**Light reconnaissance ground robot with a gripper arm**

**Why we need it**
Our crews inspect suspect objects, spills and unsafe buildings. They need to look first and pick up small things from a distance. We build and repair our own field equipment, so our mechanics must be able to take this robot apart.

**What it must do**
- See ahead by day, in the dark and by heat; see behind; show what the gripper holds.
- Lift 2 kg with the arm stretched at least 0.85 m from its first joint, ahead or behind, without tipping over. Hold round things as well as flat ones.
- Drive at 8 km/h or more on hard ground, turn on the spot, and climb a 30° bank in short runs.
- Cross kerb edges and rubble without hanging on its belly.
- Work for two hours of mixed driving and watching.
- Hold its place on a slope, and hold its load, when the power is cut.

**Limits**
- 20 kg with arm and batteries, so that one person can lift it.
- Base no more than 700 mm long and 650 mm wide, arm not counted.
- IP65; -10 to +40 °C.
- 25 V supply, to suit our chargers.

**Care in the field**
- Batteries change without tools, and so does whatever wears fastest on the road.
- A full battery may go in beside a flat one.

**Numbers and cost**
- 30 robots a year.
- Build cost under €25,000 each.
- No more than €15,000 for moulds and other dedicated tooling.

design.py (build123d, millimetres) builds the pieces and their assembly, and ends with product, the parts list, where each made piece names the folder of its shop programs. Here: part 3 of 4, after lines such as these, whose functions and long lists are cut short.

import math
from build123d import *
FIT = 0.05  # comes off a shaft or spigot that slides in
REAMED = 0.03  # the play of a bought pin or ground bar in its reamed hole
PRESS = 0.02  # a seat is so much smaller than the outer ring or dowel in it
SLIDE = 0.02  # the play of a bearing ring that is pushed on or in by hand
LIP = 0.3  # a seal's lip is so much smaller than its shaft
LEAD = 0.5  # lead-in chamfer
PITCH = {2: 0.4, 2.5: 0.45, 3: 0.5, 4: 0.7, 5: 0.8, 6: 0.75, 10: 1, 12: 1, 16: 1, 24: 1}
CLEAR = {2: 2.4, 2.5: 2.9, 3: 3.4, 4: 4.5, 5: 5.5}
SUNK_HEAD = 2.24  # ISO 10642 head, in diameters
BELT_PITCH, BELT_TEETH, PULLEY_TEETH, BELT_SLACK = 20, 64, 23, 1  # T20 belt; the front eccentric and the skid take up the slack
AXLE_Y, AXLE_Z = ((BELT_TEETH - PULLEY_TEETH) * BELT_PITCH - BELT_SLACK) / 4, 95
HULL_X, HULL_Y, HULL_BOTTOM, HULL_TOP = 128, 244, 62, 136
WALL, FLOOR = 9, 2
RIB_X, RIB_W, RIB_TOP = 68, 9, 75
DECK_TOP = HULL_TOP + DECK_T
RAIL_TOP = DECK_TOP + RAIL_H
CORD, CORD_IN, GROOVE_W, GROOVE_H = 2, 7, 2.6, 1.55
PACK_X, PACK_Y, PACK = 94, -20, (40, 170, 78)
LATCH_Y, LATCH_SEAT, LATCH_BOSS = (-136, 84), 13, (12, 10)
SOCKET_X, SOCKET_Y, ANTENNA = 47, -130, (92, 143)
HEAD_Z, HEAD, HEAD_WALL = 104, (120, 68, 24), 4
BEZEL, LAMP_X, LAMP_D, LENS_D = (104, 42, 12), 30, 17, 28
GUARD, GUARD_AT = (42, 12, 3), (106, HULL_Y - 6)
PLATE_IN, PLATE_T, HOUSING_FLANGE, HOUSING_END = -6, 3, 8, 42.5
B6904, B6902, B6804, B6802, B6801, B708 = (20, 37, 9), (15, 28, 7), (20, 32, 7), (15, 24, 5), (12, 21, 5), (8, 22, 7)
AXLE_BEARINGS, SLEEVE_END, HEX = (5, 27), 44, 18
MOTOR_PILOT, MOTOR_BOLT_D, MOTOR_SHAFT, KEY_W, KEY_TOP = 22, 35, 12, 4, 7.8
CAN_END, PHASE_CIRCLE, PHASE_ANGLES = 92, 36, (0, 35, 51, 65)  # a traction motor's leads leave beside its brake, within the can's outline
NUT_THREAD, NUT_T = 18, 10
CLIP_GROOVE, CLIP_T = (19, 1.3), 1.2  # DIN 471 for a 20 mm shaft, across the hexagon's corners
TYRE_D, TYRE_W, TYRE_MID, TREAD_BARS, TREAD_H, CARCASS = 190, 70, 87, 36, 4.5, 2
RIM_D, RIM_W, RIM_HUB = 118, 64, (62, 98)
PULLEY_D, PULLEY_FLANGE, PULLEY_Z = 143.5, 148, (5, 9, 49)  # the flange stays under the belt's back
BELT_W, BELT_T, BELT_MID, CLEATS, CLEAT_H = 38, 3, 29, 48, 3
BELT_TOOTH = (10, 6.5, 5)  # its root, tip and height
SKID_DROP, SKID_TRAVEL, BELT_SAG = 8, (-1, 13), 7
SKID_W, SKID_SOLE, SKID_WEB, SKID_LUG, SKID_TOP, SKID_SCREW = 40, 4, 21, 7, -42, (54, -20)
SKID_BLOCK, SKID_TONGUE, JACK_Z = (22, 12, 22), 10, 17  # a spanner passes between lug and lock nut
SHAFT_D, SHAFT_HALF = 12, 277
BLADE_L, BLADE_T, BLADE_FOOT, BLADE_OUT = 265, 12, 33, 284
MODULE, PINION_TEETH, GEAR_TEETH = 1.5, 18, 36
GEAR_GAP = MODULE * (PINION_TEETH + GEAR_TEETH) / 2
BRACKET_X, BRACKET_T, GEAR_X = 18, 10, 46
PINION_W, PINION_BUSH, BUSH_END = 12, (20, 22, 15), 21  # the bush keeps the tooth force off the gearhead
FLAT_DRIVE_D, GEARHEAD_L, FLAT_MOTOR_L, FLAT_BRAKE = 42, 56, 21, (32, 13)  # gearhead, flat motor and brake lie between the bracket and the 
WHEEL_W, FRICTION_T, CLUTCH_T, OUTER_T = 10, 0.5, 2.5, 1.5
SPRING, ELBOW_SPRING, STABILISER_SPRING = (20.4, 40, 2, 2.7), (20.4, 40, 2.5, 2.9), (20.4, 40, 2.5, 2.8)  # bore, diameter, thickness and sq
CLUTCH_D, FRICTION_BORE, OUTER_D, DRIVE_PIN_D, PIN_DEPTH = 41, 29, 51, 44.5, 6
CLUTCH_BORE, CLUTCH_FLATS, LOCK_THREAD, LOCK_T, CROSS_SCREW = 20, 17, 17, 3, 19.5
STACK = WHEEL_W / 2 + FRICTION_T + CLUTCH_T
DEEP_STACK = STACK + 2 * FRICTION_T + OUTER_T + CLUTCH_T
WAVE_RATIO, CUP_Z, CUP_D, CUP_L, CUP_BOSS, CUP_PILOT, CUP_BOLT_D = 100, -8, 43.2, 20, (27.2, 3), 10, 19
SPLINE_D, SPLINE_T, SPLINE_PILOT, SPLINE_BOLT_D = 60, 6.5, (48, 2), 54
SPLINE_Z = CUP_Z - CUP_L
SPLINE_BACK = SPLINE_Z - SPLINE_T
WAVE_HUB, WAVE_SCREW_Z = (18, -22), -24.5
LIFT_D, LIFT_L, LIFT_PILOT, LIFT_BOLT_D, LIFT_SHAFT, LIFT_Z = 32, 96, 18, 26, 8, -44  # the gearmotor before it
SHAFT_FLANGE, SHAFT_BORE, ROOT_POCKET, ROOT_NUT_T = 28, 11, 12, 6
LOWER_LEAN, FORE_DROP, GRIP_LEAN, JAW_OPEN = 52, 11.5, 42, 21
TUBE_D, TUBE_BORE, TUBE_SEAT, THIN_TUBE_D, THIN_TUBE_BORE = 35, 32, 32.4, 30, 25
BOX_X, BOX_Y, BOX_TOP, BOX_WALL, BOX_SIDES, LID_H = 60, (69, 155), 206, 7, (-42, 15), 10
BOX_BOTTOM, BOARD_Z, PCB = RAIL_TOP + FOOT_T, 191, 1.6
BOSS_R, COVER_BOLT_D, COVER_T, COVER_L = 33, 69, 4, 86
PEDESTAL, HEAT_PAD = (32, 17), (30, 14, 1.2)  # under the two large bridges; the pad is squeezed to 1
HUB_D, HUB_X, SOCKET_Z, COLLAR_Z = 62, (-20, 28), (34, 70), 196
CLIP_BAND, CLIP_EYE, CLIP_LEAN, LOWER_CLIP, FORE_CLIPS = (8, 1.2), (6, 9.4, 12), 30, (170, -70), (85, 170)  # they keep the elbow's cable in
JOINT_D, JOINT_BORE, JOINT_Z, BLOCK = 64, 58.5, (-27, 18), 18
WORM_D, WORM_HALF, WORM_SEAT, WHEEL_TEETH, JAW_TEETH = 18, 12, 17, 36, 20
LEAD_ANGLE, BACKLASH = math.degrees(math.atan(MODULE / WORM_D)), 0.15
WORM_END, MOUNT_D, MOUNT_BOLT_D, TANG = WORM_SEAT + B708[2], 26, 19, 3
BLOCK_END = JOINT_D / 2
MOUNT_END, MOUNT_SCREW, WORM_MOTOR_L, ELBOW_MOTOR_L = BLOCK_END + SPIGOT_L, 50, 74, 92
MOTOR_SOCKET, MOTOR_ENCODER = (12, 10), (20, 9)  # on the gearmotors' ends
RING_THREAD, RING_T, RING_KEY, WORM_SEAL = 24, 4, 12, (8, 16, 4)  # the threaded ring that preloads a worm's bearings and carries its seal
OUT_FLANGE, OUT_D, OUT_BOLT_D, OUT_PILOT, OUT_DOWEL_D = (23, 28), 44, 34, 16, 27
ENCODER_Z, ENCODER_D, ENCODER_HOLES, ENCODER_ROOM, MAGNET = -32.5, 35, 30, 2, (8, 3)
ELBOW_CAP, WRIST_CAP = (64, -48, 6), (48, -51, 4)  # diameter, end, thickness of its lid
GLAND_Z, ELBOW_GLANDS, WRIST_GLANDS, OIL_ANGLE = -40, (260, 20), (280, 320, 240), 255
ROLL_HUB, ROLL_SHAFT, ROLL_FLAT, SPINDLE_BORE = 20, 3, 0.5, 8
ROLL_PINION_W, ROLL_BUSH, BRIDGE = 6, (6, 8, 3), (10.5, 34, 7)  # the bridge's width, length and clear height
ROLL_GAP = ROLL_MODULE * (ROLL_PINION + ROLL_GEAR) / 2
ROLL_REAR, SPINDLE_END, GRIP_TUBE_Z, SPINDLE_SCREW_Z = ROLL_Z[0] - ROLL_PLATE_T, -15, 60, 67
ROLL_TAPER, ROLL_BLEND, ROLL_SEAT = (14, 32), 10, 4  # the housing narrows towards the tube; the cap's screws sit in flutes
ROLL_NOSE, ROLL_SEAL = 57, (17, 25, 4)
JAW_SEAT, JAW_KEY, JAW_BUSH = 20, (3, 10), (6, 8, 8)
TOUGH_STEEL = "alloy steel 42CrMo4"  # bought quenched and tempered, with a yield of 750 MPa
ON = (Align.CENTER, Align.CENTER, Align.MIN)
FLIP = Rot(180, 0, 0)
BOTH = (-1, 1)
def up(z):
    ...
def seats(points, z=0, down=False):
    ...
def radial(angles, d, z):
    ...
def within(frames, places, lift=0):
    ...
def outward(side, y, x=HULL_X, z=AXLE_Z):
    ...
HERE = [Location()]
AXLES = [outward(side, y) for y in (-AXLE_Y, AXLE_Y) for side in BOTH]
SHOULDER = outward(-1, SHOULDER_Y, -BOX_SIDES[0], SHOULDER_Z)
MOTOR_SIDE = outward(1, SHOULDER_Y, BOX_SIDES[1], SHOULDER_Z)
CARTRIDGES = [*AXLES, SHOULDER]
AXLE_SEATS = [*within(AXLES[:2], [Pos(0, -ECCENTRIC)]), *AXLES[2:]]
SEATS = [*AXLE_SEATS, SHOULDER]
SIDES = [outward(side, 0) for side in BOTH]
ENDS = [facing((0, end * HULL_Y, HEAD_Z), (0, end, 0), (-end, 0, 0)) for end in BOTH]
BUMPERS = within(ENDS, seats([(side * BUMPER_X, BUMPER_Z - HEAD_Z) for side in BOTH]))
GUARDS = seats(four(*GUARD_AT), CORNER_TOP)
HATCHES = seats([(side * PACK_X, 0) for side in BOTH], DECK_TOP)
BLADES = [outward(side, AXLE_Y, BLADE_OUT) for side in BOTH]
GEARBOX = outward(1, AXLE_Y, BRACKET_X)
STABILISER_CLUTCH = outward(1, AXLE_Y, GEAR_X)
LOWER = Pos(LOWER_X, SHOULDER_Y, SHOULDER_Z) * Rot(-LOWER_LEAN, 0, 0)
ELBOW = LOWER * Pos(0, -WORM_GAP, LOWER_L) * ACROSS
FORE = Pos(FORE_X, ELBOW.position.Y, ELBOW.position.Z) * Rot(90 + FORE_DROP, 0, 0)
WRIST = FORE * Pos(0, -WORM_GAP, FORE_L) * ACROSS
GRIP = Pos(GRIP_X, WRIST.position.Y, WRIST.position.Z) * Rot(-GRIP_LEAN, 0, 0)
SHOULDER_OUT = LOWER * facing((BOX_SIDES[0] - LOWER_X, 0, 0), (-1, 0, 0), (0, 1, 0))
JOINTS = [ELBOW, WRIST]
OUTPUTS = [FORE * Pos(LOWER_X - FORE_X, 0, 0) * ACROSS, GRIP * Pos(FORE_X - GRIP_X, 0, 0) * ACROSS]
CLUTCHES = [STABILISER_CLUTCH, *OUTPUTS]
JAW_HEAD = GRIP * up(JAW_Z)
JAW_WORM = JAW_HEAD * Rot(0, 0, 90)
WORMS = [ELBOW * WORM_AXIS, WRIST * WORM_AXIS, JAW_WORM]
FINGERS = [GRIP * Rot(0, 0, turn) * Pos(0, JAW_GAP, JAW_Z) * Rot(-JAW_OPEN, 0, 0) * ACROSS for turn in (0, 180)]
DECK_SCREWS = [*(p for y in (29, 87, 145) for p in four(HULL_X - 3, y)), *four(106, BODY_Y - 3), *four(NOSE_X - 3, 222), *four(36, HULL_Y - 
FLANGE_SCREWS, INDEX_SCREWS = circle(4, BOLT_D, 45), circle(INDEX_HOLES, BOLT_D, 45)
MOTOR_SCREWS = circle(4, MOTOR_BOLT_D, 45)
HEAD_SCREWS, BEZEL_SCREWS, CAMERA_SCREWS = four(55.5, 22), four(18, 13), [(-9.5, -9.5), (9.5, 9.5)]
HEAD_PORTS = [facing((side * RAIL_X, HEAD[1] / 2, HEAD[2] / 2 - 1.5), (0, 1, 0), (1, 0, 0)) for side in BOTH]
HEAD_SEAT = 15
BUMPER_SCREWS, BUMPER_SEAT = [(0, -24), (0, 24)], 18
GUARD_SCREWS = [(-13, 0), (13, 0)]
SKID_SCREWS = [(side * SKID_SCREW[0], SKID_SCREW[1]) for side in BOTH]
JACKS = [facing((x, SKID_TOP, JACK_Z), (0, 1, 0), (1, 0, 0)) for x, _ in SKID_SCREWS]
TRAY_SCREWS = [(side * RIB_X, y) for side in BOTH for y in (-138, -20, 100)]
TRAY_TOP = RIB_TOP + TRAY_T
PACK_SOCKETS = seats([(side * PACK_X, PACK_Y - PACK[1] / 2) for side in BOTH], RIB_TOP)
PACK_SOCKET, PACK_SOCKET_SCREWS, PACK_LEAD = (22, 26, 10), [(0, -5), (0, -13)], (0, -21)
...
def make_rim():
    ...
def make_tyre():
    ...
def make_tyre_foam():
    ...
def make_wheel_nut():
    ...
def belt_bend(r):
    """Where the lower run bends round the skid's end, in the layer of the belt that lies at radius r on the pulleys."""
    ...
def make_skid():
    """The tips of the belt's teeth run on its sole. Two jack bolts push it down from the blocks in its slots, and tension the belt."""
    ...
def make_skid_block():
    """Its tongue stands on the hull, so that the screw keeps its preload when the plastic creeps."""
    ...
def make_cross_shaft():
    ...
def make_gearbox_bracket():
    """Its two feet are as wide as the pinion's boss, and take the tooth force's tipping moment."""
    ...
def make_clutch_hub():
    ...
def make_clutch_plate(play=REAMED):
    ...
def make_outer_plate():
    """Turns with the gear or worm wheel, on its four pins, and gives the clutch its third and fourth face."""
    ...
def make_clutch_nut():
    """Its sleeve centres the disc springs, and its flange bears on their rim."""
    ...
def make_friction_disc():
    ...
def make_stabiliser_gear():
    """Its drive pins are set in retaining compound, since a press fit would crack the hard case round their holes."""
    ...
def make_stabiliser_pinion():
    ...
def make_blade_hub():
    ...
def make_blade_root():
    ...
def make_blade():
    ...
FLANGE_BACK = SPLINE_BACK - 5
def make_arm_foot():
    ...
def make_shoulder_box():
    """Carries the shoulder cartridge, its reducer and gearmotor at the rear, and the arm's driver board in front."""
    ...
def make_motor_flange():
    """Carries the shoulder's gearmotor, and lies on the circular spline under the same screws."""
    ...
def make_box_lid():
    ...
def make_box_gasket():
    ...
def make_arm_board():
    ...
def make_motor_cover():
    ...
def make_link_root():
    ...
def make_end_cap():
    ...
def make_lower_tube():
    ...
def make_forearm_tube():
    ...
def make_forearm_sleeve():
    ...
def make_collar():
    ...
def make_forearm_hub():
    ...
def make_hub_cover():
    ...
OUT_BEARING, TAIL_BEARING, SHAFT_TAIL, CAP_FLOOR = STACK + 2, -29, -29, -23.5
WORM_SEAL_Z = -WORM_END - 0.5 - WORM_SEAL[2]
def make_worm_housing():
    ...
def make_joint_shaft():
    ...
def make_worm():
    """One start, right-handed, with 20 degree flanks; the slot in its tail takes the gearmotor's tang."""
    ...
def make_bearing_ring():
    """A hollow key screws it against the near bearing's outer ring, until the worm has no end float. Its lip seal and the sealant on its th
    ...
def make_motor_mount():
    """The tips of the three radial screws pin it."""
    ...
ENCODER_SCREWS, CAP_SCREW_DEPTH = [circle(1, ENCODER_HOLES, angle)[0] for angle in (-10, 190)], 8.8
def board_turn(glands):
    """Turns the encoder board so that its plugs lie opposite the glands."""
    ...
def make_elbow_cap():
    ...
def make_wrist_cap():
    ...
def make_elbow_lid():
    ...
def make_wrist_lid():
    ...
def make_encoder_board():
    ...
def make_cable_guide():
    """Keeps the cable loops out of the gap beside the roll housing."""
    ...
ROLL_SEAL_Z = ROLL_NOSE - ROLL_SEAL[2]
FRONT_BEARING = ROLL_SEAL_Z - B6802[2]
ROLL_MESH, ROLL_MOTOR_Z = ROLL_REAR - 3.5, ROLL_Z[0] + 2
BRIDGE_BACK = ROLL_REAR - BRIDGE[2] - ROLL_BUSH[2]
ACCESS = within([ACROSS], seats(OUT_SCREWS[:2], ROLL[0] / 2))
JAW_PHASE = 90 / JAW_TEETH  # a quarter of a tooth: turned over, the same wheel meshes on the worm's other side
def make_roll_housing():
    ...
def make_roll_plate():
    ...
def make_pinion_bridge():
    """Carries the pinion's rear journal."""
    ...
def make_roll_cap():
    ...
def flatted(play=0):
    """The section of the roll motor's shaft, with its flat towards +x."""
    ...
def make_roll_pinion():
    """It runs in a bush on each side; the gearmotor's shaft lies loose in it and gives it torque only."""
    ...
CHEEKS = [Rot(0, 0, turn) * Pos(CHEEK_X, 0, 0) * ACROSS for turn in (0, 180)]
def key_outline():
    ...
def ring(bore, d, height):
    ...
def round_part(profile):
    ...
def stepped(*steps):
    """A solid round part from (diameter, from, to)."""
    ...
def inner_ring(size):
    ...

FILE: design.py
def outer_ring(size):
    bore, d, width = size
    return round_part([(bore + 0.32 * (d - bore) + 0.1, 0), (d, 0, 0.3), (d, width, 0.3), (bore + 0.32 * (d - bore) + 0.1, width)])


def shaft_seal(shaft, d, h=4):
    return round_part([(shaft + 1, 0), (d, 0), (d, h), (shaft + 1, h), (shaft - LIP, h / 2 + 0.5), (shaft - LIP, h / 2 - 0.5)])


def sealing_cap(d, h):
    return round_part([(0, 0), (d, 0, LEAD), (d, h, 1), (d - 8, h), (d - 10, h - 1.5), (0, h - 1.5)])


def o_ring(bore, cord):
    with BuildPart() as part:
        Torus((bore + cord) / 2, cord / 2)
    return part.part


def cord_ring(face):
    path = face.outer_wire()
    with BuildPart() as part:
        add(Solid.sweep(Plane(path @ 0, z_dir=path % 0) * Face(Wire.make_circle(CORD / 2)), path))
    return part.part


def screw(name):
    """ISO 4762, 7380 or 10642, by its name."""
    kind, size = name.split(" M")
    d, length = map(float, size.split("x"))
    shank, cap = [(0, -length), (d, -length, 0.12 * d)], {2: 3.8, 2.5: 4.5, 3: 5.5, 4: 7, 5: 8.5}[d]
    head, top, keys = {
        "ISO4762": ([(d, 0), (cap, 0), (cap, d, d / 10)], d, {2: 1.5, 2.5: 2, 3: 2.5, 4: 3, 5: 4}),
        "ISO7380": ([(d, 0), (1.9 * d, 0), (1.9 * d, 0.08 * d), (1.73 * d, 0.22 * d), (0.78 * d, 0.55 * d)], 0.55 * d, {3: 2, 4: 2.5}),
        "ISO10642": ([(d, -0.62 * d), (SUNK_HEAD * d, 0)], 0, {3: 2, 4: 2.5}),
    }[kind]
    with BuildPart() as part:
        turned([*shank, *head, (0, top)])
        prism(hexagon(keys[d]), top - 0.44 * d, top, Mode.SUBTRACT)
    return part.part


def dowel(d, length):
    return round_part([(0, 0), (d, 0, d / 10), (d, length, d / 10), (0, length)])


def nut(thread, flats, height):
    with BuildPart() as part:
        prism(hexagon(flats), 0, height)
        rod(thread, 0, height, Mode.SUBTRACT)
    return part.part


def hexagon_bolt(d, length, flats, height):
    with BuildPart() as part:
        turned([(0, -length), (d, -length, 0.12 * d), (d, 0), (0, 0)])
        prism(hexagon(flats), 0, height)
    return part.part


def disc_spring(size):
    """Drawn squeezed, with its rim on z = 0."""
    bore, d, t, h = size
    return round_part([(bore, -h), (d, -t), (d, 0), (bore, t - h)])


def spring_stack(size, count):
    """Places for disc springs in series, from z = 0 downwards."""
    return [up(-size[3] * (k + k % 2)) * (FLIP if k % 2 else Rot()) for k in range(count)]


def circlip():
    with BuildPart() as clip:
        with Locations((-0.5, 0)):
            rod(23.2, 0, CLIP_T)
        prism(panel(5, 9, 1.5, (10.8, 0)), 0, CLIP_T)
        rod(CLIP_GROOVE[0], 0, CLIP_T, Mode.SUBTRACT)
        prism(panel(8, 1.6, 0, (11, 0)), 0, CLIP_T, Mode.SUBTRACT)
        holes(seats([(11.2, side * 2.6) for side in BOTH], CLIP_T), 2, CLIP_T)
    return clip.part


def throated(count, bore):
    """A worm wheel whose tips and gaps wrap round the worm, with a tooth centred on +x. Its hobbed flanks are drawn as gashed ones"""
    pitch, gap = MODULE * count / 2, (WORM_D + MODULE * count) / 2
    root, rim = pitch - 1.25 * MODULE, pitch + MODULE + 0.25
    flank = [Vector(r, 0).rotate(Axis.Z, 180 / count - math.degrees(half_tooth(MODULE, count, r, (2 if r <= pitch else 3) * BACKLASH))) for r in (root, pitch - 0.5 * MODULE, pitch, pitch + 0.6 * MODULE, rim + 0.3)]
    section = outline([*((p.X, p.Y) for p in flank), *((p.X, -p.Y) for p in flank[::-1])])
    gash = Rot(-LEAD_ANGLE, 0, 0) * Pos(gap, 0) * Solid.revolve(Rot(0, -75, 0) * Pos(-gap, 0) * section, 150, Axis.Y)
    with BuildPart() as wheel:
        turned([(bore, -WHEEL_W / 2), (2 * rim, -WHEEL_W / 2, 2.2), (2 * rim, WHEEL_W / 2, 2.2), (bore, WHEEL_W / 2)])
        Torus(gap, WORM_D / 2 - MODULE, mode=Mode.SUBTRACT)
        add([Rot(0, 0, (k + 0.5) * 360 / count) * gash for k in range(count)], mode=Mode.SUBTRACT)
    return wheel.part


def worm_wheel():
    with BuildPart() as wheel:
        add(throated(WHEEL_TEETH, CLUTCH_BORE + FIT))
        holes(seats(DRIVE_PINS, -WHEEL_W / 2, down=True), 3 - PRESS, PIN_DEPTH)
    return wheel.part


def jaw_wheel():
    with BuildPart() as wheel:
        add(throated(JAW_TEETH, JAW_SEAT))
        keyway(-WHEEL_W / 2, WHEEL_W / 2, JAW_KEY[0], JAW_SEAT / 2 + 1.4)
    return wheel.part


def parallel_key():
    with BuildPart() as key:
        prism(key_outline(), 0, JAW_KEY[0])
    return key.part


def gearmotor(steps, shaft, screws, size):
    """The case: its flange is at z = 0, and the shaft leaves towards +z."""
    with BuildPart() as case:
        for step in steps:
            rod(*step)
        rod(shaft + 0.1, -8, 3, Mode.SUBTRACT)
        holes(seats(screws), size, 2 * size + 1)
    return case.part

def keyed_shaft(length, key):
    with BuildPart() as shaft:
        turned([(0, -8), (MOTOR_SHAFT, -8), (MOTOR_SHAFT, length, LEAD), (0, length)])
        prism(panel(KEY_TOP - 0.3, KEY_W, 0, (KEY_TOP / 2 - 0.15, 0)), length - 1 - key, length - 1)
    return shaft.part


def lift_shaft():
    with BuildPart() as shaft:
        rod(LIFT_SHAFT, -8, WAVE_HUB[1] - LIFT_Z)
        cut_flats(1, LIFT_SHAFT - 2, 10, WAVE_HUB[1] - LIFT_Z)
    return shaft.part


def circular_spline():
    """The teeth of the strain wave set are left out"""
    (pilot, height), bore = SPLINE_PILOT, CUP_D + 0.2
    with BuildPart() as spline:
        turned([(bore, SPLINE_BACK), (SPLINE_D - FIT, SPLINE_BACK, 0.3), (SPLINE_D - FIT, SPLINE_Z, 0.3), (pilot - SLIDE, SPLINE_Z), (pilot - SLIDE, SPLINE_Z + height, 0.3), (bore, SPLINE_Z + height)])
        holes(seats(SPLINE_SCREWS, SPLINE_Z), CLEAR[3], SPLINE_T)
    return spline.part


def flexspline():
    boss, floor = CUP_BOSS[0], CUP_Z - CUP_BOSS[1]
    with BuildPart() as cup:
        turned([(CUP_PILOT, CUP_Z), (boss, CUP_Z), (boss, CUP_Z - 1), (CUP_D, CUP_Z - 1, 0.4), (CUP_D, SPLINE_BACK), (CUP_D - 1.2, SPLINE_BACK), (CUP_D - 1.2, CUP_Z - 1.6), (boss, CUP_Z - 1.6), (boss, floor), (CUP_PILOT, floor)])
        holes(seats(CUP_SCREWS, CUP_Z), CLEAR[5], CUP_BOSS[1])
    return cup.part


def wave_generator():
    """Its elliptical cam and thin bearing are drawn round"""
    (hub, end), cam, bore = WAVE_HUB, CUP_D - 1.3, LIFT_SHAFT + SLIDE
    with BuildPart() as generator:
        turned([(bore, SPLINE_BACK, 0.3), (cam, SPLINE_BACK), (cam, SPLINE_Z, LEAD), (hub, SPLINE_Z), (hub, end), (bore, end)])
        holes(WAVE_SCREW, 3, hub / 2)
    return generator.part


def clip_eye(tube, lean):
    return Pos(tube / 2 + CLIP_BAND[1] + CLIP_EYE[0] / 2, 0) * Rot(lean, 0, 0)


def cable_clip(tube, lean=0):
    """A band round the tube, with a saddle that grips the cable."""
    (width, thickness), (bore, d, length) = CLIP_BAND, CLIP_EYE
    with BuildPart() as clip:
        rod(tube + 2 * thickness, -width / 2, width / 2)
        with Locations(clip_eye(tube, lean)):
            rod(d, -length / 2, length / 2)
            rod(bore + 0.1, -length, length, Mode.SUBTRACT)
        rod(tube, -length, length, Mode.SUBTRACT)
    return clip.part


def heat_pad():
    with BuildPart() as pad:
        Box(*HEAT_PAD, align=ON)
    return pad.part


def tang_shaft():
    with BuildPart() as shaft:
        rod(6, -8, 13.5)
        cut_flats(2, TANG, 6.5, 13.5)
    return shaft.part


def flatted_shaft():
    with BuildPart() as shaft:
        rod(ROLL_SHAFT, -8, 4.5)
        prism(flatted(), 4.5, 14.5)
    return shaft.part


def boxed_unit(size):
    """An electronics module with a screw lug at each end."""
    w, length, h = size
    with BuildPart() as unit:
        prism(panel(w, length, 2), 0, h)
        prism(panel(12, length + 16, 2), 0, 2)
        holes(seats([(0, end * (length / 2 + 4)) for end in BOTH], 2), CLEAR[3], 2)
        for end in BOTH:
            prism(panel(w - 10, 6, 0, (0, end * (length / 2 - 8))), h, h + 5)
    return unit.part


def battery_pack():
    """It drops onto its socket, which stands in a notch at its front end."""
    with BuildPart() as pack:
        prism(panel(*PACK[:2], 6), 0, PACK[2])
        prism(panel(PACK_SOCKET[0] + 1, 31, 0, (0, -PACK[1] / 2)), 0, RIB_TOP - HULL_BOTTOM - FLOOR + 22, Mode.SUBTRACT)
    return pack.part


def pack_socket():
    w, length, h = PACK_SOCKET
    with BuildPart() as socket:
        prism(panel(w, length + 15, 2, (0, (15 - length) / 2)), 0, h)
        prism(panel(16, 13, 2, (0, 8)), h, 22)
        holes(seats(PACK_SOCKET_SCREWS, h), CLEAR[3], h)
    return socket.part


def belt_loop(r):
    """The layer of the belt that lies at radius r on the pulleys."""
    (x, y), leave = belt_bend(r), Vector(AXLE_Y, 0) + Vector(0, -r).rotate(Axis.Z, BELT_SAG)
    edges = [Edge.make_line((AXLE_Y, r), (-AXLE_Y, r)), Edge.make_line((-x, y), (x, y))]
    for side in BOTH:
        edges += [Edge.make_line((side * x, y), (side * leave.X, leave.Y)), Edge.make_three_point_arc((side * leave.X, leave.Y), (side * (AXLE_Y + r), 0), (side * AXLE_Y, r))]
    face = Face(Wire.combine(edges)[0])
    return face if face.normal_at().Z > 0 else -face


def track_belt():
    """T20 belt with welded cleats and a guide rib; the teeth that lie in the pulleys are left out"""
    r, (root, tip, high) = PULLEY_D / 2, BELT_TOOTH
    along = lambda wire, count: [Location(wire @ (k / count), (0, 0, math.degrees(math.atan2((way := wire % (k / count)).Y, way.X)))) for k in range(count)]
    free = [at for at in along(belt_loop(r).outer_wire(), BELT_TEETH) if math.hypot(abs(at.position.X) - AXLE_Y, at.position.Y) > r + root]
    tooth = outline(mirrored([(root / 2, -1), (root / 2, 0), (tip / 2, high)]))
    with BuildPart() as belt:
        prism(belt_loop(r + BELT_T), -BELT_W / 2, BELT_W / 2)
        with Locations(*along(belt_loop(r + BELT_T).outer_wire(), CLEATS)):
            Box(7, 2 * CLEAT_H, BELT_W)
        prism(belt_loop(r), -BELT_W / 2, BELT_W / 2, Mode.SUBTRACT)
        prism(belt_loop(r), -3, 3)
        prism(belt_loop(r - 4), -3, 3, Mode.SUBTRACT)
        prism(tooth, -BELT_W / 2, BELT_W / 2, at=free)
    return belt.part


def latch_lever():
    with BuildPart() as lever:
        rod(5, -10, 0)
        rod(12, 0, 5)
        prism(link(10, 7, 27), 2, 5)
    return lever.part


def camera_core():
    with BuildPart() as camera:
        prism(panel(25, 25, 2), -24, 0)
        rod(16, 0, 12)
        holes(seats(CAMERA_SCREWS), 2, 5)
    return camera.part


def gripper_camera():
    """It looks out between the fingers, at the middle of the grasp."""
    with BuildPart() as camera:
        prism(panel(31, 16, 2), 0, 2)
        prism(panel(16, 16, 2), 2, 11)
        rod(12, 11, 14)
        holes(seats(GRIP_CAMERA_SCREWS, 2), CLEAR[2.5], 2)
    return camera.part


def read_head():
    with BuildPart() as head:
        prism(panel(14, 6, 1, READ_HEAD), 0, 7)
        holes(seats(READ_HEAD_SCREWS, down=True), 2, 5)
    return head.part


def gland():
    with BuildPart() as part:
        turned([(6.2, -6), (10, -6, LEAD), (10, 0), (11.5, 0), (11.5, 13, 2), (6.2, 13)])
        add(nut(8, 12, 3))
    return part.part


def standoff():
    with BuildPart() as part:
        prism(hexagon(5.5), 0, STANDOFF)
        rod(3, -5, 0)
        holes([up(STANDOFF)], 3, 6)
    return part.part


def angle_encoder():
    with BuildPart() as case:
        rod(27, 0, 9)
        prism(panel(8, 42, 3), 0, 2)
        rod(20.1, 0, 9, Mode.SUBTRACT)
        holes(seats(ANGLE_SCREWS, 2), CLEAR[3], 2)
    return case.part


def antenna():
    """Whip on a threaded 50 ohm base."""
    return round_part([(0, -8), (12, -8, LEAD), (12, 0), (23, 0), (23, 81, 1.5), (18, 82), (18, 102), (14, 103), (11, 122), (10, 242), (6, 258), (6, 274), (7, 276), (7, 287, 1), (0, 287)])


def deck_socket():
    with BuildPart() as socket:
        turned([(0, -14), (16, -14, LEAD), (16, 0), (23, 0), (23, 4), (16, 4), (16, 12), (0, 12)])
    return socket.part


def deck_plug(height):
    return round_part([(16, 4), (21, 4, LEAD), (21, 20, 1), (14, 22), (12, height, 1), (0, height), (0, 12), (16, 12)])


# ---------------------------------------------------------------- assembly

PLACES, BOUGHT = {}, {}


def copies(name, piece, places=HERE):
    PLACES[name] = places
    return [place * piece for place in places]


def bought(name, sold_as, piece, places, finish=None, **more):
    BOUGHT[name] = {"bought": sold_as, **({"finish": finish} if finish else {}), **more}
    return copies(name, piece, places)


def screws(name, sold_as, places):
    return bought(name, sold_as, screw(sold_as), places, "stainless steel")


def strong_screws(name, sold_as, places):
    """Class 12.9, for those that carry a drive's torque in shear."""
    return bought(name, sold_as, screw(sold_as), places, "blackened steel", material=TOUGH_STEEL)


def male(d, z0, z1, pitch=None):
    return [{"male": True, "d": d, "pitch": pitch or PITCH[d], "from": [0, 0, z0], "to": [0, 0, z1]}]


def female(d, points, z0, z1, pitch=None):
    return [{"male": False, "d": d, "pitch": pitch or PITCH[d], "from": [x, y, z0], "to": [x, y, z1]} for x, y in points]


if __name__ == "__main__":
    front, rear = AXLES[:2], AXLES[2:]
    lift_motor = SHOULDER * up(LIFT_Z)
    turning = [*AXLES, SHOULDER_OUT]
    wheel_nuts = within(AXLES, [up(RIM_HUB[1])])
    axle_bearings = within(turning, [up(z) for z in AXLE_BEARINGS])
    worm_bearings = within(WORMS, [up(-WORM_END), up(WORM_SEAT)])
    roll_bearings = within([GRIP], [up(ROLL_REAR), up(FRONT_BEARING)])
    hub_bearing = [GEARBOX * up(BRACKET_T - B6902[2])]
    worms = [*WORMS[:2], JAW_WORM * Rot(0, 0, -JAW_TEETH * (JAW_PHASE + JAW_OPEN))]
    pinion = GEARBOX * Pos(-GEAR_GAP, 0) * Rot(0, 0, 180 / PINION_TEETH)
    roll_motor = GRIP * Pos(ROLL_GAP, 0, ROLL_MOTOR_Z) * FLIP
    lamps = within(ENDS, seats([(side * LAMP_X, 0) for side in BOTH], HEAD[2]))
    packs = within(HATCHES, [Pos(0, PACK_Y, HULL_BOTTOM + FLOOR - DECK_TOP)])
    sockets = seats([(side * SOCKET_X, SOCKET_Y) for side in BOTH], DECK_TOP)
    ports = within(ENDS, HEAD_PORTS)
    units = seats([unit[:2] for unit in UNITS], TRAY_TOP)
    power = Pos(*POWER_AT, TRAY_TOP + STANDOFF)
    lids = [frame * up(cap[1]) * FLIP for frame, cap in zip(JOINTS, (ELBOW_CAP, WRIST_CAP))]
    glands = [*BOX_GLANDS, LOWER * ROOT_GLAND, *within([ELBOW], gland_seats(ELBOW_CAP, ELBOW_GLANDS)), *within([WRIST], gland_seats(WRIST_CAP, WRIST_GLANDS))]
    grommets = [LOWER * GROMMETS[0], FORE * GROMMETS[1]]
    cheeks = within([JAW_HEAD], CHEEKS)
    jaw_hubs = [FINGERS[0] * Rot(0, 0, -JAW_PHASE), FINGERS[1] * FLIP * Rot(0, 0, -JAW_PHASE)]
    jacks = within(SIDES, JACKS)
    nose = JAW_HEAD * up(NOSE_Z)
    encoders = [frame * board_turn(angles) for frame, angles in zip(JOINTS, (ELBOW_GLANDS, WRIST_GLANDS))]
    lower_clip, fore_clips = LOWER * up(LOWER_CLIP[0]) * Rot(0, 0, LOWER_CLIP[1]), [FORE * up(z) * Rot(0, 0, -90) for z in FORE_CLIPS]
    # Clutch plates and linings from the wheel's plain side to its pins' side, and each clutch's last plate and its springs
    stacks, pinned = [STABILISER_CLUTCH * FLIP, *OUTPUTS], [STABILISER_CLUTCH * FLIP, *JOINTS]
    plate_z = [STACK - CLUTCH_T, -STACK, -DEEP_STACK]
    lining_z = [WHEEL_W / 2, -WHEEL_W / 2 - FRICTION_T, -STACK - FRICTION_T, CLUTCH_T - DEEP_STACK]
    pressed = [(frame * up(-stack), size) for frame, stack, size in zip(CLUTCHES, (STACK, DEEP_STACK, DEEP_STACK), (STABILISER_SPRING, ELBOW_SPRING, SPRING))]

    # Motors with planetary heads
    TRACTION = "brushless gear motor 42 mm, 24 V 200 W, 26:1, with 32 mm spring brake and encoder, and leads from the rear face"
    STABILISER = "flat brushless gear motor 42 mm, 24 V 60 W, 196:1 in three stages, with 32 mm spring brake and Hall sensors"
    LIFT = "DC gear motor 32 mm, 24 V 40 W, 14:1, with flatted 8 mm shaft, spring brake and multi-turn encoder"
    REDUCER = "strain wave reducer set, size 17, 100:1, greased"
    STRONG, SMALL, SENSED = (f"DC gear motor 26 mm, 24 V {watts} W, 62:1, with two-flat shaft{more} and keyed socket" for watts, more in ((40, ""), (22, ""), (22, ", encoder")))
    TINY = "DC gear motor 16 mm, 24 V 4 W, 231:1"
    pilot = (MOTOR_PILOT - FIT, 0, 2)
    tube_motor = lambda length, end_d, end: gearmotor([(13 - FIT, 0, 2), (MOUNT_D, -length, 0), (end_d, -length - end, -length)], 6, MOUNT_SCREWS, 2.5)
    brake_z = -GEARHEAD_L - FLAT_MOTOR_L
    flat_motor = gearmotor([pilot, (FLAT_DRIVE_D, brake_z, 0), (FLAT_BRAKE[0], brake_z - FLAT_BRAKE[1], brake_z)], MOTOR_SHAFT, MOTOR_SCREWS, 4)
    flange_threads = female(4, MOTOR_SCREWS, 0, -9)
    SLIP_RING, ANGLE_ENCODER = "capsule slip ring 12.5 mm, 12 ways, 2 A, with plugs", "hollow-shaft absolute encoder 15 mm, 5 V"
    ROLL_ENCODER = "absolute ring encoder 15 mm with read head, 3.3 V"
    mount_threads = female(2.5, MOUNT_SCREWS, 0, -6)
    THRUST_BEARING, CLIP = "sealed angular contact bearing 708", "rubber-lined band clip with a saddle for a 6 mm cable"
    seal = dict(finish="black rubber", material="rubber NBR")
    polymer = dict(finish="#d8c878 plastic", material="acetal (POM)")
    spring_steel = dict(finish="blackened steel", material="spring steel")
    bronze = dict(finish="bronze", material="phosphor bronze")

    assembly = Compound(children=[
        *copies("Hull", make_hull()),  # Hull
        *copies("Deck", make_deck()),  # Deck
        *bought("Deck cord", "O-ring cord 2 mm, vulcanised to a ring", cord_ring(DECK_CORD), [up(HULL_TOP + GROOVE_H / 2)], **seal),  # Deck cord
        *screws("Deck screw", "ISO7380 M3x10", seats(DECK_SCREWS, DECK_TOP)),  # Deck screw
        *copies("Left hatch", make_left_hatch(), HATCHES[:1]),  # Left hatch
        *copies("Right hatch", make_right_hatch(), HATCHES[1:]),  # Right hatch
        *copies("Hatch gasket", make_hatch_gasket(), HATCHES),  # Hatch gasket
        *bought("Hatch latch", "lever screw M5x10 with locking patch", latch_lever(), [hatch * Pos(0, LATCH_Y[0], LATCH_SEAT) * Rot(0, 0, -90 * side) for hatch, side in zip(HATCHES, BOTH)], "stainless steel", material="stainless steel 304", threads=male(5, 0, -10)),  # Hatch latch
        *bought("Hatch screw", "flat knurled screw DIN 653 M5x10 with locking patch", round_part([(0, -10), (5, -10, LEAD), (5, 0), (20, 0, 0.3), (20, 4, 0.3), (0, 4)]), within(HATCHES, [Pos(0, LATCH_Y[1], LATCH_SEAT)]), "blackened steel", material="stainless steel 304", threads=male(5, 0, -10)),  # Hatch screw
        *bought("Pack socket", "keyed drop-on battery socket, 30 V 30 A, with thermistor contacts and leads", pack_socket(), PACK_SOCKETS, "black plastic", grams=12),  # Pack socket
        *screws("Pack socket screw", "ISO7380 M3x16", within(PACK_SOCKETS, seats(PACK_SOCKET_SCREWS, PACK_SOCKET[2]))),  # Pack socket screw
        *bought("Battery pack", "lithium-ion pack 7S2P 25 V 5.8 Ah with protection, thermistor and pull strap", battery_pack(), packs, "black plastic", grams=720),  # Battery pack
        *copies("Pack pad", make_pack_pad(), within(packs, seats([(0, end * (PACK[1] / 2 - 10)) for end in BOTH], PACK[2] - 0.5))),  # Pack pad
        *bought("Antenna", "whip antenna 2.4 GHz on a sealed 50 ohm base", antenna(), [Pos(*ANTENNA, DECK_TOP)], "black plastic", grams=70, threads=male(12, 0, -8)),  # Antenna
        *bought("Vent", "membrane vent M12x1", round_part([(0, -6), (12, -6, LEAD), (12, 0), (15, 0), (15, 5, 1), (0, 5)]), [Pos(-ANTENNA[0], ANTENNA[1], DECK_TOP), BOX_VENT], "black plastic", grams=2, threads=male(12, 0, -6)),  # Vent
        *bought("Deck socket", "sealed circular socket M16, 12 poles, keyed", deck_socket(), sockets, "#5a2a28 paint", grams=14, threads=male(16, 0, -14) + male(16, 4, 12)),  # Deck socket
        *bought("Arm plug", "sealed circular plug M16, 12 poles, keyed", deck_plug(40), sockets[:1], "black plastic", grams=18, threads=female(16, [(0, 0)], 4, 12)),  # Arm plug
        *bought("Socket cap", "sealing cap M16", deck_plug(30), sockets[1:], "black plastic", grams=8, threads=female(16, [(0, 0)], 4, 12)),  # Socket cap
        *copies("Corner guard", make_corner_guard(), GUARDS),  # Corner guard
        *screws("Guard screw", "ISO7380 M3x8", within(GUARDS, seats(GUARD_SCREWS, GUARD[2]))),  # Guard screw
        *copies("Bumper", make_bumper(), BUMPERS),  # Bumper
        *screws("Bumper screw", "ISO4762 M4x25", within(BUMPERS, seats(BUMPER_SCREWS, BUMPER_SEAT))),  # Bumper screw
        *copies("Camera housing", make_camera_housing(), ENDS),  # Camera housing
        *bought("Camera cord", "O-ring 95x2", cord_ring(HEAD_CORD), within(ENDS, [up(GROOVE_H / 2)]), **seal),  # Camera cord
        *screws("Housing screw", "ISO4762 M3x20", within(ENDS, seats(HEAD_SCREWS, HEAD_SEAT))),  # Housing screw
        *copies("Camera bezel", make_camera_bezel(), within(ENDS, [up(HEAD[2])])),  # Camera bezel
        *screws("Bezel screw", "ISO4762 M3x16", within(ENDS, seats(BEZEL_SCREWS, HEAD[2] + BEZEL[2]))),  # Bezel screw
        *bought("Front camera", "day/night and thermal camera core 12 V 2 W", camera_core(), [ENDS[0] * up(HEAD[2] - HEAD_WALL)], "black plastic", grams=35, threads=female(2, CAMERA_SCREWS, 0, -5)),  # Front camera
        *bought("Rear camera", "day/night camera core 12 V 1 W", camera_core(), [ENDS[1] * up(HEAD[2] - HEAD_WALL)], "black plastic", grams=20, threads=female(2, CAMERA_SCREWS, 0, -5)),  # Rear camera
        *screws("Camera screw", "ISO4762 M2x6", within(ENDS, seats(CAMERA_SCREWS, HEAD[2] - 2.2))),  # Camera screw
        *bought("Lens window", "zinc sulphide window 28 x 2", stepped((LENS_D - 0.2, 0, 2)), within(ENDS, [up(HEAD[2] + BEZEL[2] - 2.5)]), "#3a3438 plastic", material="glass", grams=5),  # Lens window
        *bought("Lamp", "sealed white and infrared LED lamp 17 mm, 12 V 1 W", stepped((13.8, 0, 9.5), (LAMP_D - 0.2, 9.5, 12)), lamps, "white plastic", grams=4),  # Lamp
        *bought("Main switch", "sealed latching stop switch M12, 30 V 2 A, red", round_part([(0, -20), (11, -20), (11, -9), (12, -9), (12, 0), (16, 0), (16, 4), (13, 5), (13, 9), (17, 10), (17, 20, 2), (0, 20)]), ports[1:2], "#c0392b plastic", grams=14, threads=male(12, 0, -9)),  # Main switch
        *bought("Service socket", "sealed socket M12 with cap, for charger or tether", round_part([(0, -14), (12, -14, LEAD), (12, 0), (15, 0), (15, 4), (11, 5), (11, 17, 1), (0, 17)]), [ports[0], *ports[2:]], "black plastic", grams=9, threads=male(12, 0, -14)),  # Service socket

        *copies("Tray", make_tray(), [up(RIB_TOP)]),  # Tray
        *screws("Tray screw", "ISO7380 M3x8", seats(TRAY_SCREWS, TRAY_TOP)),  # Tray screw
        *bought("Standoff", "hexagon spacer M3x8, male and female", standoff(), within([power], seats(POWER_SCREWS, -STANDOFF)), "brass", material="brass C360", threads=male(3, 0, -5) + female(3, [(0, 0)], STANDOFF, 2)),  # Standoff
        *copies("Power board", make_power_board(), [power]),  # Power board
        *screws("Board screw", "ISO7380 M3x6", within([power], seats(POWER_SCREWS, PCB)) + within([Pos(0, BOX_MID, BOARD_Z)], seats(ARM_BOARD_SCREWS, PCB))),  # Board screw
        *bought("Motor controller", "servo controller 24 V 10 A, 25 A peak, CAN, with brake output and safe-off input", boxed_unit(CONTROLLER), units[:3], "aluminium", grams=55),  # Motor controller
        *bought("Computer", "embedded computer with inertial sensor, CAN, analogue inputs and four-channel video encoder, 5 V 8 W", boxed_unit(COMPUTER), units[3:4], "black plastic", grams=120),  # Computer
        *bought("Radio", "data and video radio 2.4 GHz, 12 V 8 W", boxed_unit(RADIO), units[4:], "aluminium", grams=100),  # Radio
        *screws("Unit screw", "ISO7380 M3x6", seats(UNIT_SCREWS, TRAY_TOP + 2)),  # Unit screw

        *copies("Axle plate", make_axle_plate(), AXLE_SEATS[:2]),  # Axle plate
        *copies("Seal plate", make_seal_plate(), rear),  # Seal plate
        *copies("Shoulder plate", make_shoulder_plate(), [SHOULDER]),  # Shoulder plate
        *bought("Plate ring", "ORING 43.5x1.5", o_ring(43.5, 1.5), within(SEATS, [up(-3.2)])),  # Plate ring
        *copies("Drive housing", make_drive_housing(), front),  # Drive housing
        *copies("Axle housing", make_axle_housing(), CARTRIDGES[2:]),  # Axle housing
        *screws("Flange screw", "ISO4762 M4x16", within(SEATS, seats(FLANGE_SCREWS, HOUSING_FLANGE))),  # Flange screw
        *bought("Axle bearing outer", "ball bearing 6904-2RS", outer_ring(B6904), axle_bearings, "steel", grams=25),  # Axle bearing outer
        *bought("Axle bearing inner", "ball bearing 6904-2RS", inner_ring(B6904), axle_bearings, "steel", grams=11),  # Axle bearing inner
        *bought("Axle seal", "shaft seal 25x32x4", shaft_seal(25, 32), within(CARTRIDGES, [up(HOUSING_END - 5.5)]), **seal),  # Axle seal
        *copies("Seal sleeve", make_seal_sleeve(), turning),  # Seal sleeve
        *copies("Drive axle", make_drive_axle(), front),  # Drive axle
        *copies("Hollow axle", make_hollow_axle(), rear),  # Hollow axle
        *bought("Axle bush", "polymer bush 12x14x15", ring(SHAFT_D + 0.06, 14, 15), within(rear, [up(AXLE_START + AXLE_RING[2] + 0.5), up(RIM_HUB[1] - 4.5)]), **polymer),  # Axle bush
        *bought("Bore seal", "sealing ring 12x16x3", shaft_seal(*AXLE_RING), within(rear, [up(AXLE_START)]), **seal),  # Bore seal
        *bought("Shaft seal", "shaft seal 12x22x4", shaft_seal(SHAFT_D, MOTOR_PILOT), within(rear, [up(-3)]), **seal),  # Shaft seal
        *bought("Traction motor", TRACTION, gearmotor([pilot, (42, -44, 0), (40, -CAN_END, -44), (32, -112, -CAN_END)], MOTOR_SHAFT, MOTOR_SCREWS, 4), within(front, [up(PLATE_IN)]), "black paint", grams=690, threads=flange_threads),  # Traction motor
        *bought("Traction output", TRACTION, keyed_shaft(28, 15), within(front, [up(PLATE_IN)]), "steel", grams=40),  # Traction output
        *strong_screws("Motor screw", "ISO4762 M4x12", within(front, seats(MOTOR_SCREWS, PLATE_IN + 5)) + within([GEARBOX * Pos(-GEAR_GAP, 0)], seats(MOTOR_SCREWS, 6))),  # Motor screw
        *copies("Pulley", make_pulley(), AXLES),  # Pulley
        *bought("Pulley clip", "circlip DIN 471 20x1.2", circlip(), within(AXLES, [up(CLIP_Z)]), flexible=True, **spring_steel),  # Pulley clip
        *bought("Track", "corded polyurethane timing belt 38 T20/1280 with cleats and guide rib", track_belt(), within(SIDES, [up(BELT_MID)]), "#c9c29a rubber", material="TPU"),  # Track
        *copies("Skid", make_skid(), SIDES),  # Skid
        *copies("Skid block", make_skid_block(), within(SIDES, seats(SKID_SCREWS))),  # Skid block
        *screws("Skid screw", "ISO4762 M4x30", within(SIDES, seats(SKID_SCREWS, SKID_BLOCK[2]))),  # Skid screw
        *bought("Jack bolt", "ISO4017 M5x25", hexagon_bolt(5, 25, 8, 3.5), within(jacks, HERE, SKID_SCREW[1] - SKID_BLOCK[1] / 2 - SKID_TOP - 3.5), "stainless steel"),  # Jack bolt
        *bought("Jack nut", "ISO4035 M5", nut(5, 8, 2.7), jacks, "stainless steel"),  # Jack nut
        *copies("Rim", make_rim(), AXLES),  # Rim
        *copies("Tyre foam", make_tyre_foam(), within(AXLES, [up(TYRE_MID)])),  # Tyre foam
        *copies("Tyre", make_tyre(), within(AXLES, [up(TYRE_MID)])),  # Tyre
        *copies("Wheel nut", make_wheel_nut(), wheel_nuts),  # Wheel nut
        *bought("Nut lock", "nylon-tipped set screw M4x8", round_part([(0, -8), (4, -8, LEAD), (4, 0, 0.3), (2, 0), (2, -2), (0, -2)]), within(wheel_nuts, NUT_LOCK, -2), "stainless steel", material="stainless steel 304", threads=male(4, 0, -8)),  # Nut lock

        *copies("Cross shaft", make_cross_shaft(), [outward(1, AXLE_Y, 0)]),  # Cross shaft
        *copies("Gearbox bracket", make_gearbox_bracket(), [GEARBOX]),  # Gearbox bracket
        *bought("Bracket dowel", "ISO2338 4x12", dowel(4, 12), within([GEARBOX], BRACKET_DOWELS, -7)),  # Bracket dowel
        *strong_screws("Bracket screw", "ISO4762 M4x16", within([GEARBOX], BRACKET_SEATS)),  # Bracket screw
        *bought("Stabiliser motor", STABILISER, flat_motor, [GEARBOX * Pos(-GEAR_GAP, 0)], "black paint", grams=600, threads=flange_threads),  # Stabiliser motor
        *bought("Stabiliser output", STABILISER, keyed_shaft(28, 15), [pinion], "steel", grams=40),  # Stabiliser output
        *bought("Pinion bush", "polymer bush 20x22x15", ring(*PINION_BUSH), [GEARBOX * Pos(-GEAR_GAP, 0, BUSH_END - PINION_BUSH[2])], **polymer),  # Pinion bush
        *copies("Stabiliser pinion", make_stabiliser_pinion(), [pinion * up(GEAR_X - BRACKET_X)]),  # Stabiliser pinion
        *copies("Stabiliser gear", make_stabiliser_gear(), [STABILISER_CLUTCH]),  # Stabiliser gear
        *copies("Clutch hub", make_clutch_hub(), [STABILISER_CLUTCH]),  # Clutch hub
        *strong_screws("Cross screw", "ISO4762 M5x25", within([STABILISER_CLUTCH], radial((90,), 22, CROSS_SCREW))),  # Cross screw
        *bought("Hub bearing outer", "BEARING 6902", outer_ring(B6902), hub_bearing),  # Hub bearing outer
        *bought("Hub bearing inner", "BEARING 6902", inner_ring(B6902), hub_bearing),  # Hub bearing inner
        *bought("Angle encoder", ANGLE_ENCODER, angle_encoder(), [GEARBOX * FLIP], "black plastic", grams=10),  # Angle encoder
        *bought("Angle encoder hub", ANGLE_ENCODER, ring(15 + FIT, 20, 8), [GEARBOX * FLIP * up(1)], "aluminium", grams=4),  # Angle encoder hub
        *screws("Angle screw", "ISO7380 M3x8", within([GEARBOX * FLIP], seats(ANGLE_SCREWS, 2))),  # Angle screw
        *copies("Clutch plate", make_clutch_plate(), within(stacks, [up(z) for z in plate_z])),  # Clutch plate
        *copies("Friction disc", make_friction_disc(), within(stacks, [up(z) for z in lining_z])),  # Friction disc
        *copies("Outer plate", make_outer_plate(), within(pinned, [up(-STACK - FRICTION_T - OUTER_T)])),  # Outer plate
        *bought("Drive pin", "ISO2338 3x12", dowel(3, 12), within(pinned, seats(DRIVE_PINS, PIN_DEPTH - WHEEL_W / 2 - 12))),  # Drive pin
        *bought("Stabiliser spring", "disc spring 40x20.4x2.5, drawn squeezed", disc_spring(STABILISER_SPRING), within([pressed[0][0]], spring_stack(STABILISER_SPRING, 2)), **spring_steel),  # Stabiliser spring
        *bought("Disc spring", "disc spring 40x20.4x2, drawn squeezed", disc_spring(SPRING), within([pressed[2][0]], spring_stack(SPRING, 2)), **spring_steel),  # Disc spring

        *bought("Elbow spring", "disc spring 40x20.4x2.5, drawn squeezed", disc_spring(ELBOW_SPRING), within([pressed[1][0]], spring_stack(ELBOW_SPRING, 2)), **spring_steel),  # Elbow spring
        *copies("Clutch nut", make_clutch_nut(), [frame * up(-2 * size[3]) for frame, size in pressed]),  # Clutch nut
        *copies("Blade hub", make_blade_hub(), BLADES),  # Blade hub
        *copies("Blade root", make_blade_root(), BLADES),  # Blade root
        *copies("Blade", make_blade(), BLADES),  # Blade
        *screws("Root screw", "ISO10642 M4x12", within(BLADES, seats(ROOT_SCREWS))),  # Root screw
        *screws("Blade screw", "ISO10642 M4x12", within(BLADES, seats(BLADE_SCREWS, -BLADE_T, down=True))),  # Blade screw
        *bought("Thumb screw", "thumb screw M5x25, class 12.9, zinc flake, with knurled knob and locking patch", round_part([(0, -25), (5, -25, LEAD), (5, 0), (9, 0), (9, 6), (13, 6), (13, 11, LEAD), (0, 11)]), within(BLADES, THUMB_SEAT), "blackened steel", material=TOUGH_STEEL, threads=male(5, -15, -25)),  # Thumb screw

        *copies("Arm foot", make_arm_foot()),  # Arm foot
        *bought("Foot dowel", "ISO2338 4x12", dowel(4, 12), seats(FOOT_DOWELS, RAIL_TOP - 6)),  # Foot dowel
        *screws("Foot screw", "ISO4762 M5x16", seats(FOOT_SCREWS, BOX_BOTTOM)),  # Foot screw
        *copies("Shoulder box", make_shoulder_box()),  # Shoulder box
        *bought("Sealing washer", "bonded seal M5, 5.7x9x1", ring(5.7, 9, 1), seats(BOX_SCREWS, BOX_BOTTOM + 5), "stainless steel", material="stainless steel 304"),  # Sealing washer
        *screws("Box screw", "ISO4762 M5x12", seats(BOX_SCREWS, BOX_BOTTOM + 6)),  # Box screw
        *bought("Heat pad", "self-adhesive silicone gap pad 30 x 14 x 1.2, 3 W/m K", heat_pad(), [Pos(0, BOX_Y[0] + BOX_WALL + PEDESTAL[1] - HEAT_PAD[1] / 2 - 0.5, BOARD_Z - 1)], "grey rubber", material="silicone"),  # Heat pad
        *copies("Arm board", make_arm_board(), [Pos(0, BOX_MID, BOARD_Z)]),  # Arm board
        *copies("Box gasket", make_box_gasket(), [up(BOX_TOP)]),  # Box gasket
        *copies("Box lid", make_box_lid(), [up(BOX_TOP)]),  # Box lid
        *screws("Lid screw", "ISO7380 M3x16", seats(LID_SCREWS, BOX_TOP + LID_H)),  # Lid screw
        *bought("Gland", "cable gland M10x1 with an O-ring under its shoulder", gland(), glands, "nickel", grams=7, threads=male(10, 0, -6)),  # Gland
        *bought("Shoulder motor", LIFT, gearmotor([(LIFT_PILOT - FIT, 0, 2), (LIFT_D, -LIFT_L, 0)], LIFT_SHAFT, LIFT_SCREWS, 3), [lift_motor], "black paint", grams=380, threads=female(3, LIFT_SCREWS, 0, -7)),  # Shoulder motor
        *bought("Shoulder output", LIFT, lift_shaft(), [lift_motor], "steel", grams=11),  # Shoulder output
        *copies("Motor flange", make_motor_flange(), [SHOULDER]),  # Motor flange
        *screws("Lift screw", "ISO4762 M3x10", within([lift_motor], seats(LIFT_SCREWS, 4))),  # Lift screw
        *bought("Wave generator", REDUCER, wave_generator(), [SHOULDER], "steel", grams=60, threads=[{"male": False, "d": 3, "pitch": PITCH[3], "from": [0, WAVE_HUB[0] / 2, WAVE_SCREW_Z], "to": [0, LIFT_SHAFT / 2, WAVE_SCREW_Z]}]),  # Wave generator
        *bought("Wave screw", "ISO4026 M3x6", round_part([(0, -6), (3, -6, 0.36), (3, 0), (1.5, 0), (1.5, -2), (0, -2)]), within([SHOULDER], WAVE_SCREW), "blackened steel"),  # Wave screw
        *bought("Circular spline", REDUCER, circular_spline(), [SHOULDER], "steel", grams=62),  # Circular spline
        *strong_screws("Spline screw", "ISO4762 M3x20", within([SHOULDER], seats(SPLINE_SCREWS, FLANGE_BACK, down=True))),  # Spline screw
        *bought("Flexspline", REDUCER, flexspline(), [SHOULDER_OUT], "steel", grams=28),  # Flexspline
        *strong_screws("Cup screw", "ISO4762 M5x10", within([SHOULDER_OUT], seats(CUP_SCREWS, CUP_Z - CUP_BOSS[1], down=True))),  # Cup screw
        *copies("Motor cover", make_motor_cover(), [MOTOR_SIDE]),  # Motor cover
        *screws("Cover screw", "ISO4762 M3x10", within([MOTOR_SIDE], seats(COVER_SCREWS, COVER_T))),  # Cover screw
        *copies("Shoulder shaft", make_shoulder_shaft(), [SHOULDER_OUT]),  # Shoulder shaft
        *copies("Bearing spacer", make_bearing_spacer(), [SHOULDER_OUT]),  # Bearing spacer
        *copies("Link root", make_link_root(), [LOWER]),  # Link root
        *bought("Root nut", "thin hexagon nut M18x1, 24 across flats", nut(NUT_THREAD, 24, ROOT_NUT_T), [SHOULDER_OUT * up(ROOT_END)], "stainless steel", material="stainless steel 304", threads=female(NUT_THREAD, [(0, 0)], 0, ROOT_NUT_T, 1)),  # Root nut
        *copies("End cap", make_end_cap(), [LOWER * ROOT_FACE]),  # End cap
        *screws("End cap screw", "ISO4762 M3x12", within([LOWER * ROOT_FACE], seats(END_CAP_SCREWS, END_CAP_H - 4))),  # End cap screw
        *copies("Lower tube", make_lower_tube(), [LOWER]),  # Lower tube
        *screws("Tube screw", "ISO7380 M3x6", within([LOWER], ROOT_TUBE_SCREWS) + within([FORE], COLLAR_SCREWS) + within([GRIP], SPINDLE_SCREWS)),  # Tube screw
        # The grommets' thin membranes, which grip the cables, are left out
        *bought("Grommet", "sealing grommet for a 12 mm hole and cables of 4 to 7 mm", round_part([(9, -2.5), (14, -2.5), (14, -1.9), (12, -1.9), (12, 0), (16, 0), (16, 2, 1), (9, 2)]), grommets, **seal),  # Grommet
        *bought("Lower clip", CLIP, cable_clip(TUBE_D, CLIP_LEAN), [lower_clip], "black plastic", material="PA6", flexible=True),  # Lower clip
        *bought("Forearm clip", CLIP, cable_clip(THIN_TUBE_D), fore_clips, "black plastic", material="PA6", flexible=True),  # Forearm clip

        *copies("Worm housing", make_worm_housing(), JOINTS),  # Worm housing
        *bought("Joint seal", "shaft seal 22x28x4", shaft_seal(22, 28), within(JOINTS, [up(OUT_FLANGE[0] - 6)]), **seal),  # Joint seal
        *bought("Output bearing outer", "BEARING 6804", outer_ring(B6804), within(JOINTS, [up(OUT_BEARING)])),  # Output bearing outer
        *bought("Output bearing inner", "BEARING 6804", inner_ring(B6804), within(JOINTS, [up(OUT_BEARING)])),  # Output bearing inner
        *bought("Tail bearing outer", "BEARING 6801", outer_ring(B6801), within(JOINTS, [up(TAIL_BEARING)])),  # Tail bearing outer
        *bought("Tail bearing inner", "BEARING 6801", inner_ring(B6801), within(JOINTS, [up(TAIL_BEARING)])),  # Tail bearing inner
        *copies("Joint shaft", make_joint_shaft(), OUTPUTS),  # Joint shaft
        *bought("Shim", "shim ring 20x23.5x2", ring(20.1, 23.5, OUT_BEARING - STACK), within(JOINTS, [up(STACK)]), "steel", material="spring steel"),  # Shim
        *bought("Worm wheel", "throated worm wheel, module 1.5, 36 teeth, CuSn12Ni, finish-bored by its maker", worm_wheel(), JOINTS, **bronze),  # Worm wheel
        *bought("Encoder magnet", "MAGNET 8x3", stepped((MAGNET[0], 0, MAGNET[1])), within(JOINTS, [up(SHAFT_TAIL)])),  # Encoder magnet
        *copies("Worm", make_worm(), worms),  # Worm
        *bought("Worm bearing outer", THRUST_BEARING, outer_ring(B708), worm_bearings, "steel", grams=8),  # Worm bearing outer
        *bought("Worm bearing inner", THRUST_BEARING, inner_ring(B708), worm_bearings, "steel", grams=4),  # Worm bearing inner
        *copies("Bearing ring", make_bearing_ring(), WORMS),  # Bearing ring
        *bought("Worm seal", "shaft seal 8x16x4", shaft_seal(*WORM_SEAL), within(WORMS, [up(WORM_SEAL_Z)]), **seal),  # Worm seal
        *bought("Worm cap", "sealing cap 22x4", sealing_cap(22, 4), within(WORMS[:2], [up(BLOCK_END - 4)]), **seal),  # Worm cap
        *copies("Motor mount", make_motor_mount(), WORMS),  # Motor mount
        *bought("Elbow motor", STRONG, tube_motor(ELBOW_MOTOR_L, *MOTOR_SOCKET), within(WORMS[:1], [up(-MOUNT_END)]), "black paint", grams=280, threads=mount_threads),  # Elbow motor
        *bought("Elbow motor output", STRONG, tang_shaft(), within(worms[:1], [up(-MOUNT_END)]), "steel", grams=4),  # Elbow motor output
        *bought("Worm motor", SMALL, tube_motor(WORM_MOTOR_L, *MOTOR_SOCKET), within(WORMS[1:2], [up(-MOUNT_END)]), "black paint", grams=195, threads=mount_threads),  # Worm motor
        *bought("Worm motor output", SMALL, tang_shaft(), within(worms[1:2], [up(-MOUNT_END)]), "steel", grams=4),  # Worm motor output
        *bought("Jaw motor", SENSED, tube_motor(WORM_MOTOR_L, *MOTOR_ENCODER), within(WORMS[2:], [up(-MOUNT_END)]), "black paint", grams=202, threads=mount_threads),  # Jaw motor
        *bought("Jaw motor output", SENSED, tang_shaft(), within(worms[2:], [up(-MOUNT_END)]), "steel", grams=4),  # Jaw motor output
        *screws("Mount screw", "ISO4762 M2.5x25", within(WORMS, seats(MOUNT_SCREWS, 20 - MOUNT_END))),  # Mount screw
        *screws("Spigot screw", "ISO7380 M3x8", within(WORMS, MOUNT_SEATS)),  # Spigot screw
        *screws("Neck screw", "ISO7380 M3x4", within(WORMS[:2], NECK_SEATS) + within(WORMS[2:], JAW_NECK_SEATS)),  # Neck screw
        *bought("Oil plug", "screw plug M6x0.75 with an O-ring under its head", round_part([(0, -2.5), (6, -2.5, 0.3), (6, 0), (10, 0), (10, 3, 1), (0, 3)]), within(JOINTS, OIL_PLUG), "nickel", material="brass C360", threads=male(6, 0, -2.5)),  # Oil plug
        *copies("Elbow cap", make_elbow_cap(), JOINTS[:1]),  # Elbow cap
        *copies("Wrist cap", make_wrist_cap(), JOINTS[1:]),  # Wrist cap
        *bought("Cap ring", "ORING 56x1.5", o_ring(56, 1.5), within(JOINTS, [up(-15.9)])),  # Cap ring
        *screws("Cap screw", "ISO10642 M3x8", within(JOINTS, CAP_SCREWS)),  # Cap screw
        *copies("Encoder board", make_encoder_board(), within(encoders, [up(ENCODER_Z - PCB)])),  # Encoder board
        *screws("Encoder screw", "ISO4762 M2.5x6", within(encoders, seats(ENCODER_SCREWS, ENCODER_Z - PCB, down=True))),  # Encoder screw
        *copies("Elbow lid", make_elbow_lid(), lids[:1]),  # Elbow lid
        *copies("Wrist lid", make_wrist_lid(), lids[1:]),  # Wrist lid
        *screws("Joint lid screw", "ISO4762 M2.5x8", within(lids[:1], seats(lid_screws(ELBOW_CAP), 2)) + within(lids[1:], seats(lid_screws(WRIST_CAP), 2))),  # Joint lid screw
        *bought("Output dowel", "ISO2338 4x8", dowel(4, 8), within(OUTPUTS, seats(OUT_DOWELS, OUT_FLANGE[1] - 4))),  # Output dowel
        *screws("Output screw", "ISO7380 M4x10", within(OUTPUTS, seats(OUT_SCREWS, OUT_FLANGE[1] + 5))),  # Output screw
        *copies("Forearm hub", make_forearm_hub(), [FORE]),  # Forearm hub
        *copies("Hub cover", make_hub_cover(), [FORE * HUB_FACE]),  # Hub cover
        *screws("Hub cover screw", "ISO7380 M3x8", within([FORE * HUB_FACE], seats(HUB_COVER_SCREWS, 2))),  # Hub cover screw
        *copies("Forearm tube", make_forearm_tube(), [FORE]),  # Forearm tube
        *screws("Socket screw", "ISO7380 M3x6", within([FORE], SOCKET_SCREWS)),  # Socket screw
        *copies("Collar", make_collar(), [FORE * up(COLLAR_Z)]),  # Collar
        *copies("Forearm sleeve", make_forearm_sleeve(), [FORE]),  # Forearm sleeve
        *copies("Cable guide", make_cable_guide(), [WRIST * up(JOINT_Z[1])]),  # Cable guide
        *screws("Guide screw", "ISO4762 M3x10", within([WRIST * up(JOINT_Z[1])], seats(GUIDE_SCREWS, GUIDE_T - 3.5))),  # Guide screw

        *copies("Roll housing", make_roll_housing(), [GRIP]),  # Roll housing
        *bought("Access plug", "rubber plug for an 8.5 mm hole", stepped((8.7, -2.5, 0), (10, 0, 0.8)), within([GRIP], ACCESS), **seal),  # Access plug
        *copies("Roll plate", make_roll_plate(), [GRIP]),  # Roll plate
        *copies("Roll cap", make_roll_cap(), [GRIP]),  # Roll cap
        *screws("Roll screw", "ISO4762 M3x16", within([GRIP], seats(ROLL_SCREWS, ROLL_REAR - ROLL_SEAT, down=True))),  # Roll screw
        *bought("Wrist gland", "cable gland M10x1, red", gland(), [GRIP * ROLL_GLAND], "#6a1c20 plastic", grams=3, threads=male(10, 0, -6)),  # Wrist gland
        *bought("Gland nut", "gland lock nut M10x1", nut(10, 13, 3), [GRIP * ROLL_GLAND * up(-6)], "brass", material="brass C360", threads=female(10, [(0, 0)], 0, 3)),  # Gland nut
        *bought("Roll grommet", "sleeve grommet for an 11 mm hole", round_part([(8, -8), (11, -8), (11, 0), (13, 0), (13, 1), (8, 1)]), [GRIP * ROLL_LEAD], **seal),  # Roll grommet
        *bought("Roll bearing outer", "ball bearing 6802-2RS", outer_ring(B6802), roll_bearings, "steel", grams=4.5),  # Roll bearing outer
        *bought("Roll bearing inner", "ball bearing 6802-2RS", inner_ring(B6802), roll_bearings, "steel", grams=2.5),  # Roll bearing inner
        *bought("Roll seal", "shaft seal 17x25x4", shaft_seal(*ROLL_SEAL), [GRIP * up(ROLL_SEAL_Z)], **seal),  # Roll seal
        *bought("Roll motor", TINY, gearmotor([(8 - FIT, 0, 1), (16, -40, 0)], ROLL_SHAFT, [(0, -6.5), (0, 6.5)], 2), [roll_motor], "black paint", grams=42, threads=female(2, [(0, -6.5), (0, 6.5)], 0, -5)),  # Roll motor
        *bought("Roll output", TINY, flatted_shaft(), [roll_motor], "steel", grams=1),  # Roll output
        *screws("Roll motor screw", "ISO4762 M2x8", within([GRIP], seats(ROLL_MOTOR_SCREWS, ROLL_MOTOR_Z - 5, down=True))),  # Roll motor screw
        *bought("Roll bush", "polymer bush 6x8x3", ring(*ROLL_BUSH), [GRIP * Pos(ROLL_GAP, 0, z) for z in (ROLL_REAR, BRIDGE_BACK)], **polymer),  # Roll bush
        *copies("Roll pinion", make_roll_pinion(), [GRIP * Pos(ROLL_GAP, 0, ROLL_MESH)]),  # Roll pinion
        *copies("Pinion bridge", make_pinion_bridge(), [GRIP]),  # Pinion bridge
        *bought("Bridge dowel", "ISO2338 2.5x8", dowel(2.5, 8), within([GRIP], seats(BRIDGE_DOWELS, ROLL_REAR - 4))),  # Bridge dowel
        *screws("Bridge screw", "ISO4762 M2.5x16", within([GRIP], seats(BRIDGE_SCREWS, BRIDGE_BACK, down=True))),  # Bridge screw
        *bought("Roll encoder", ROLL_ENCODER, read_head(), [GRIP * up(ROLL_MOTOR_Z)], "black plastic", grams=2, threads=female(2, READ_HEAD_SCREWS, 0, 5)),  # Roll encoder
        *bought("Roll encoder ring", ROLL_ENCODER, round_part([(15 + REAMED, 0), (17.8, 0), (17.8, 4), (22, 4), (22, 9), (15 + REAMED, 9)]), [GRIP * up(ROLL_REAR + B6802[2])], "aluminium", grams=4),  # Roll encoder ring
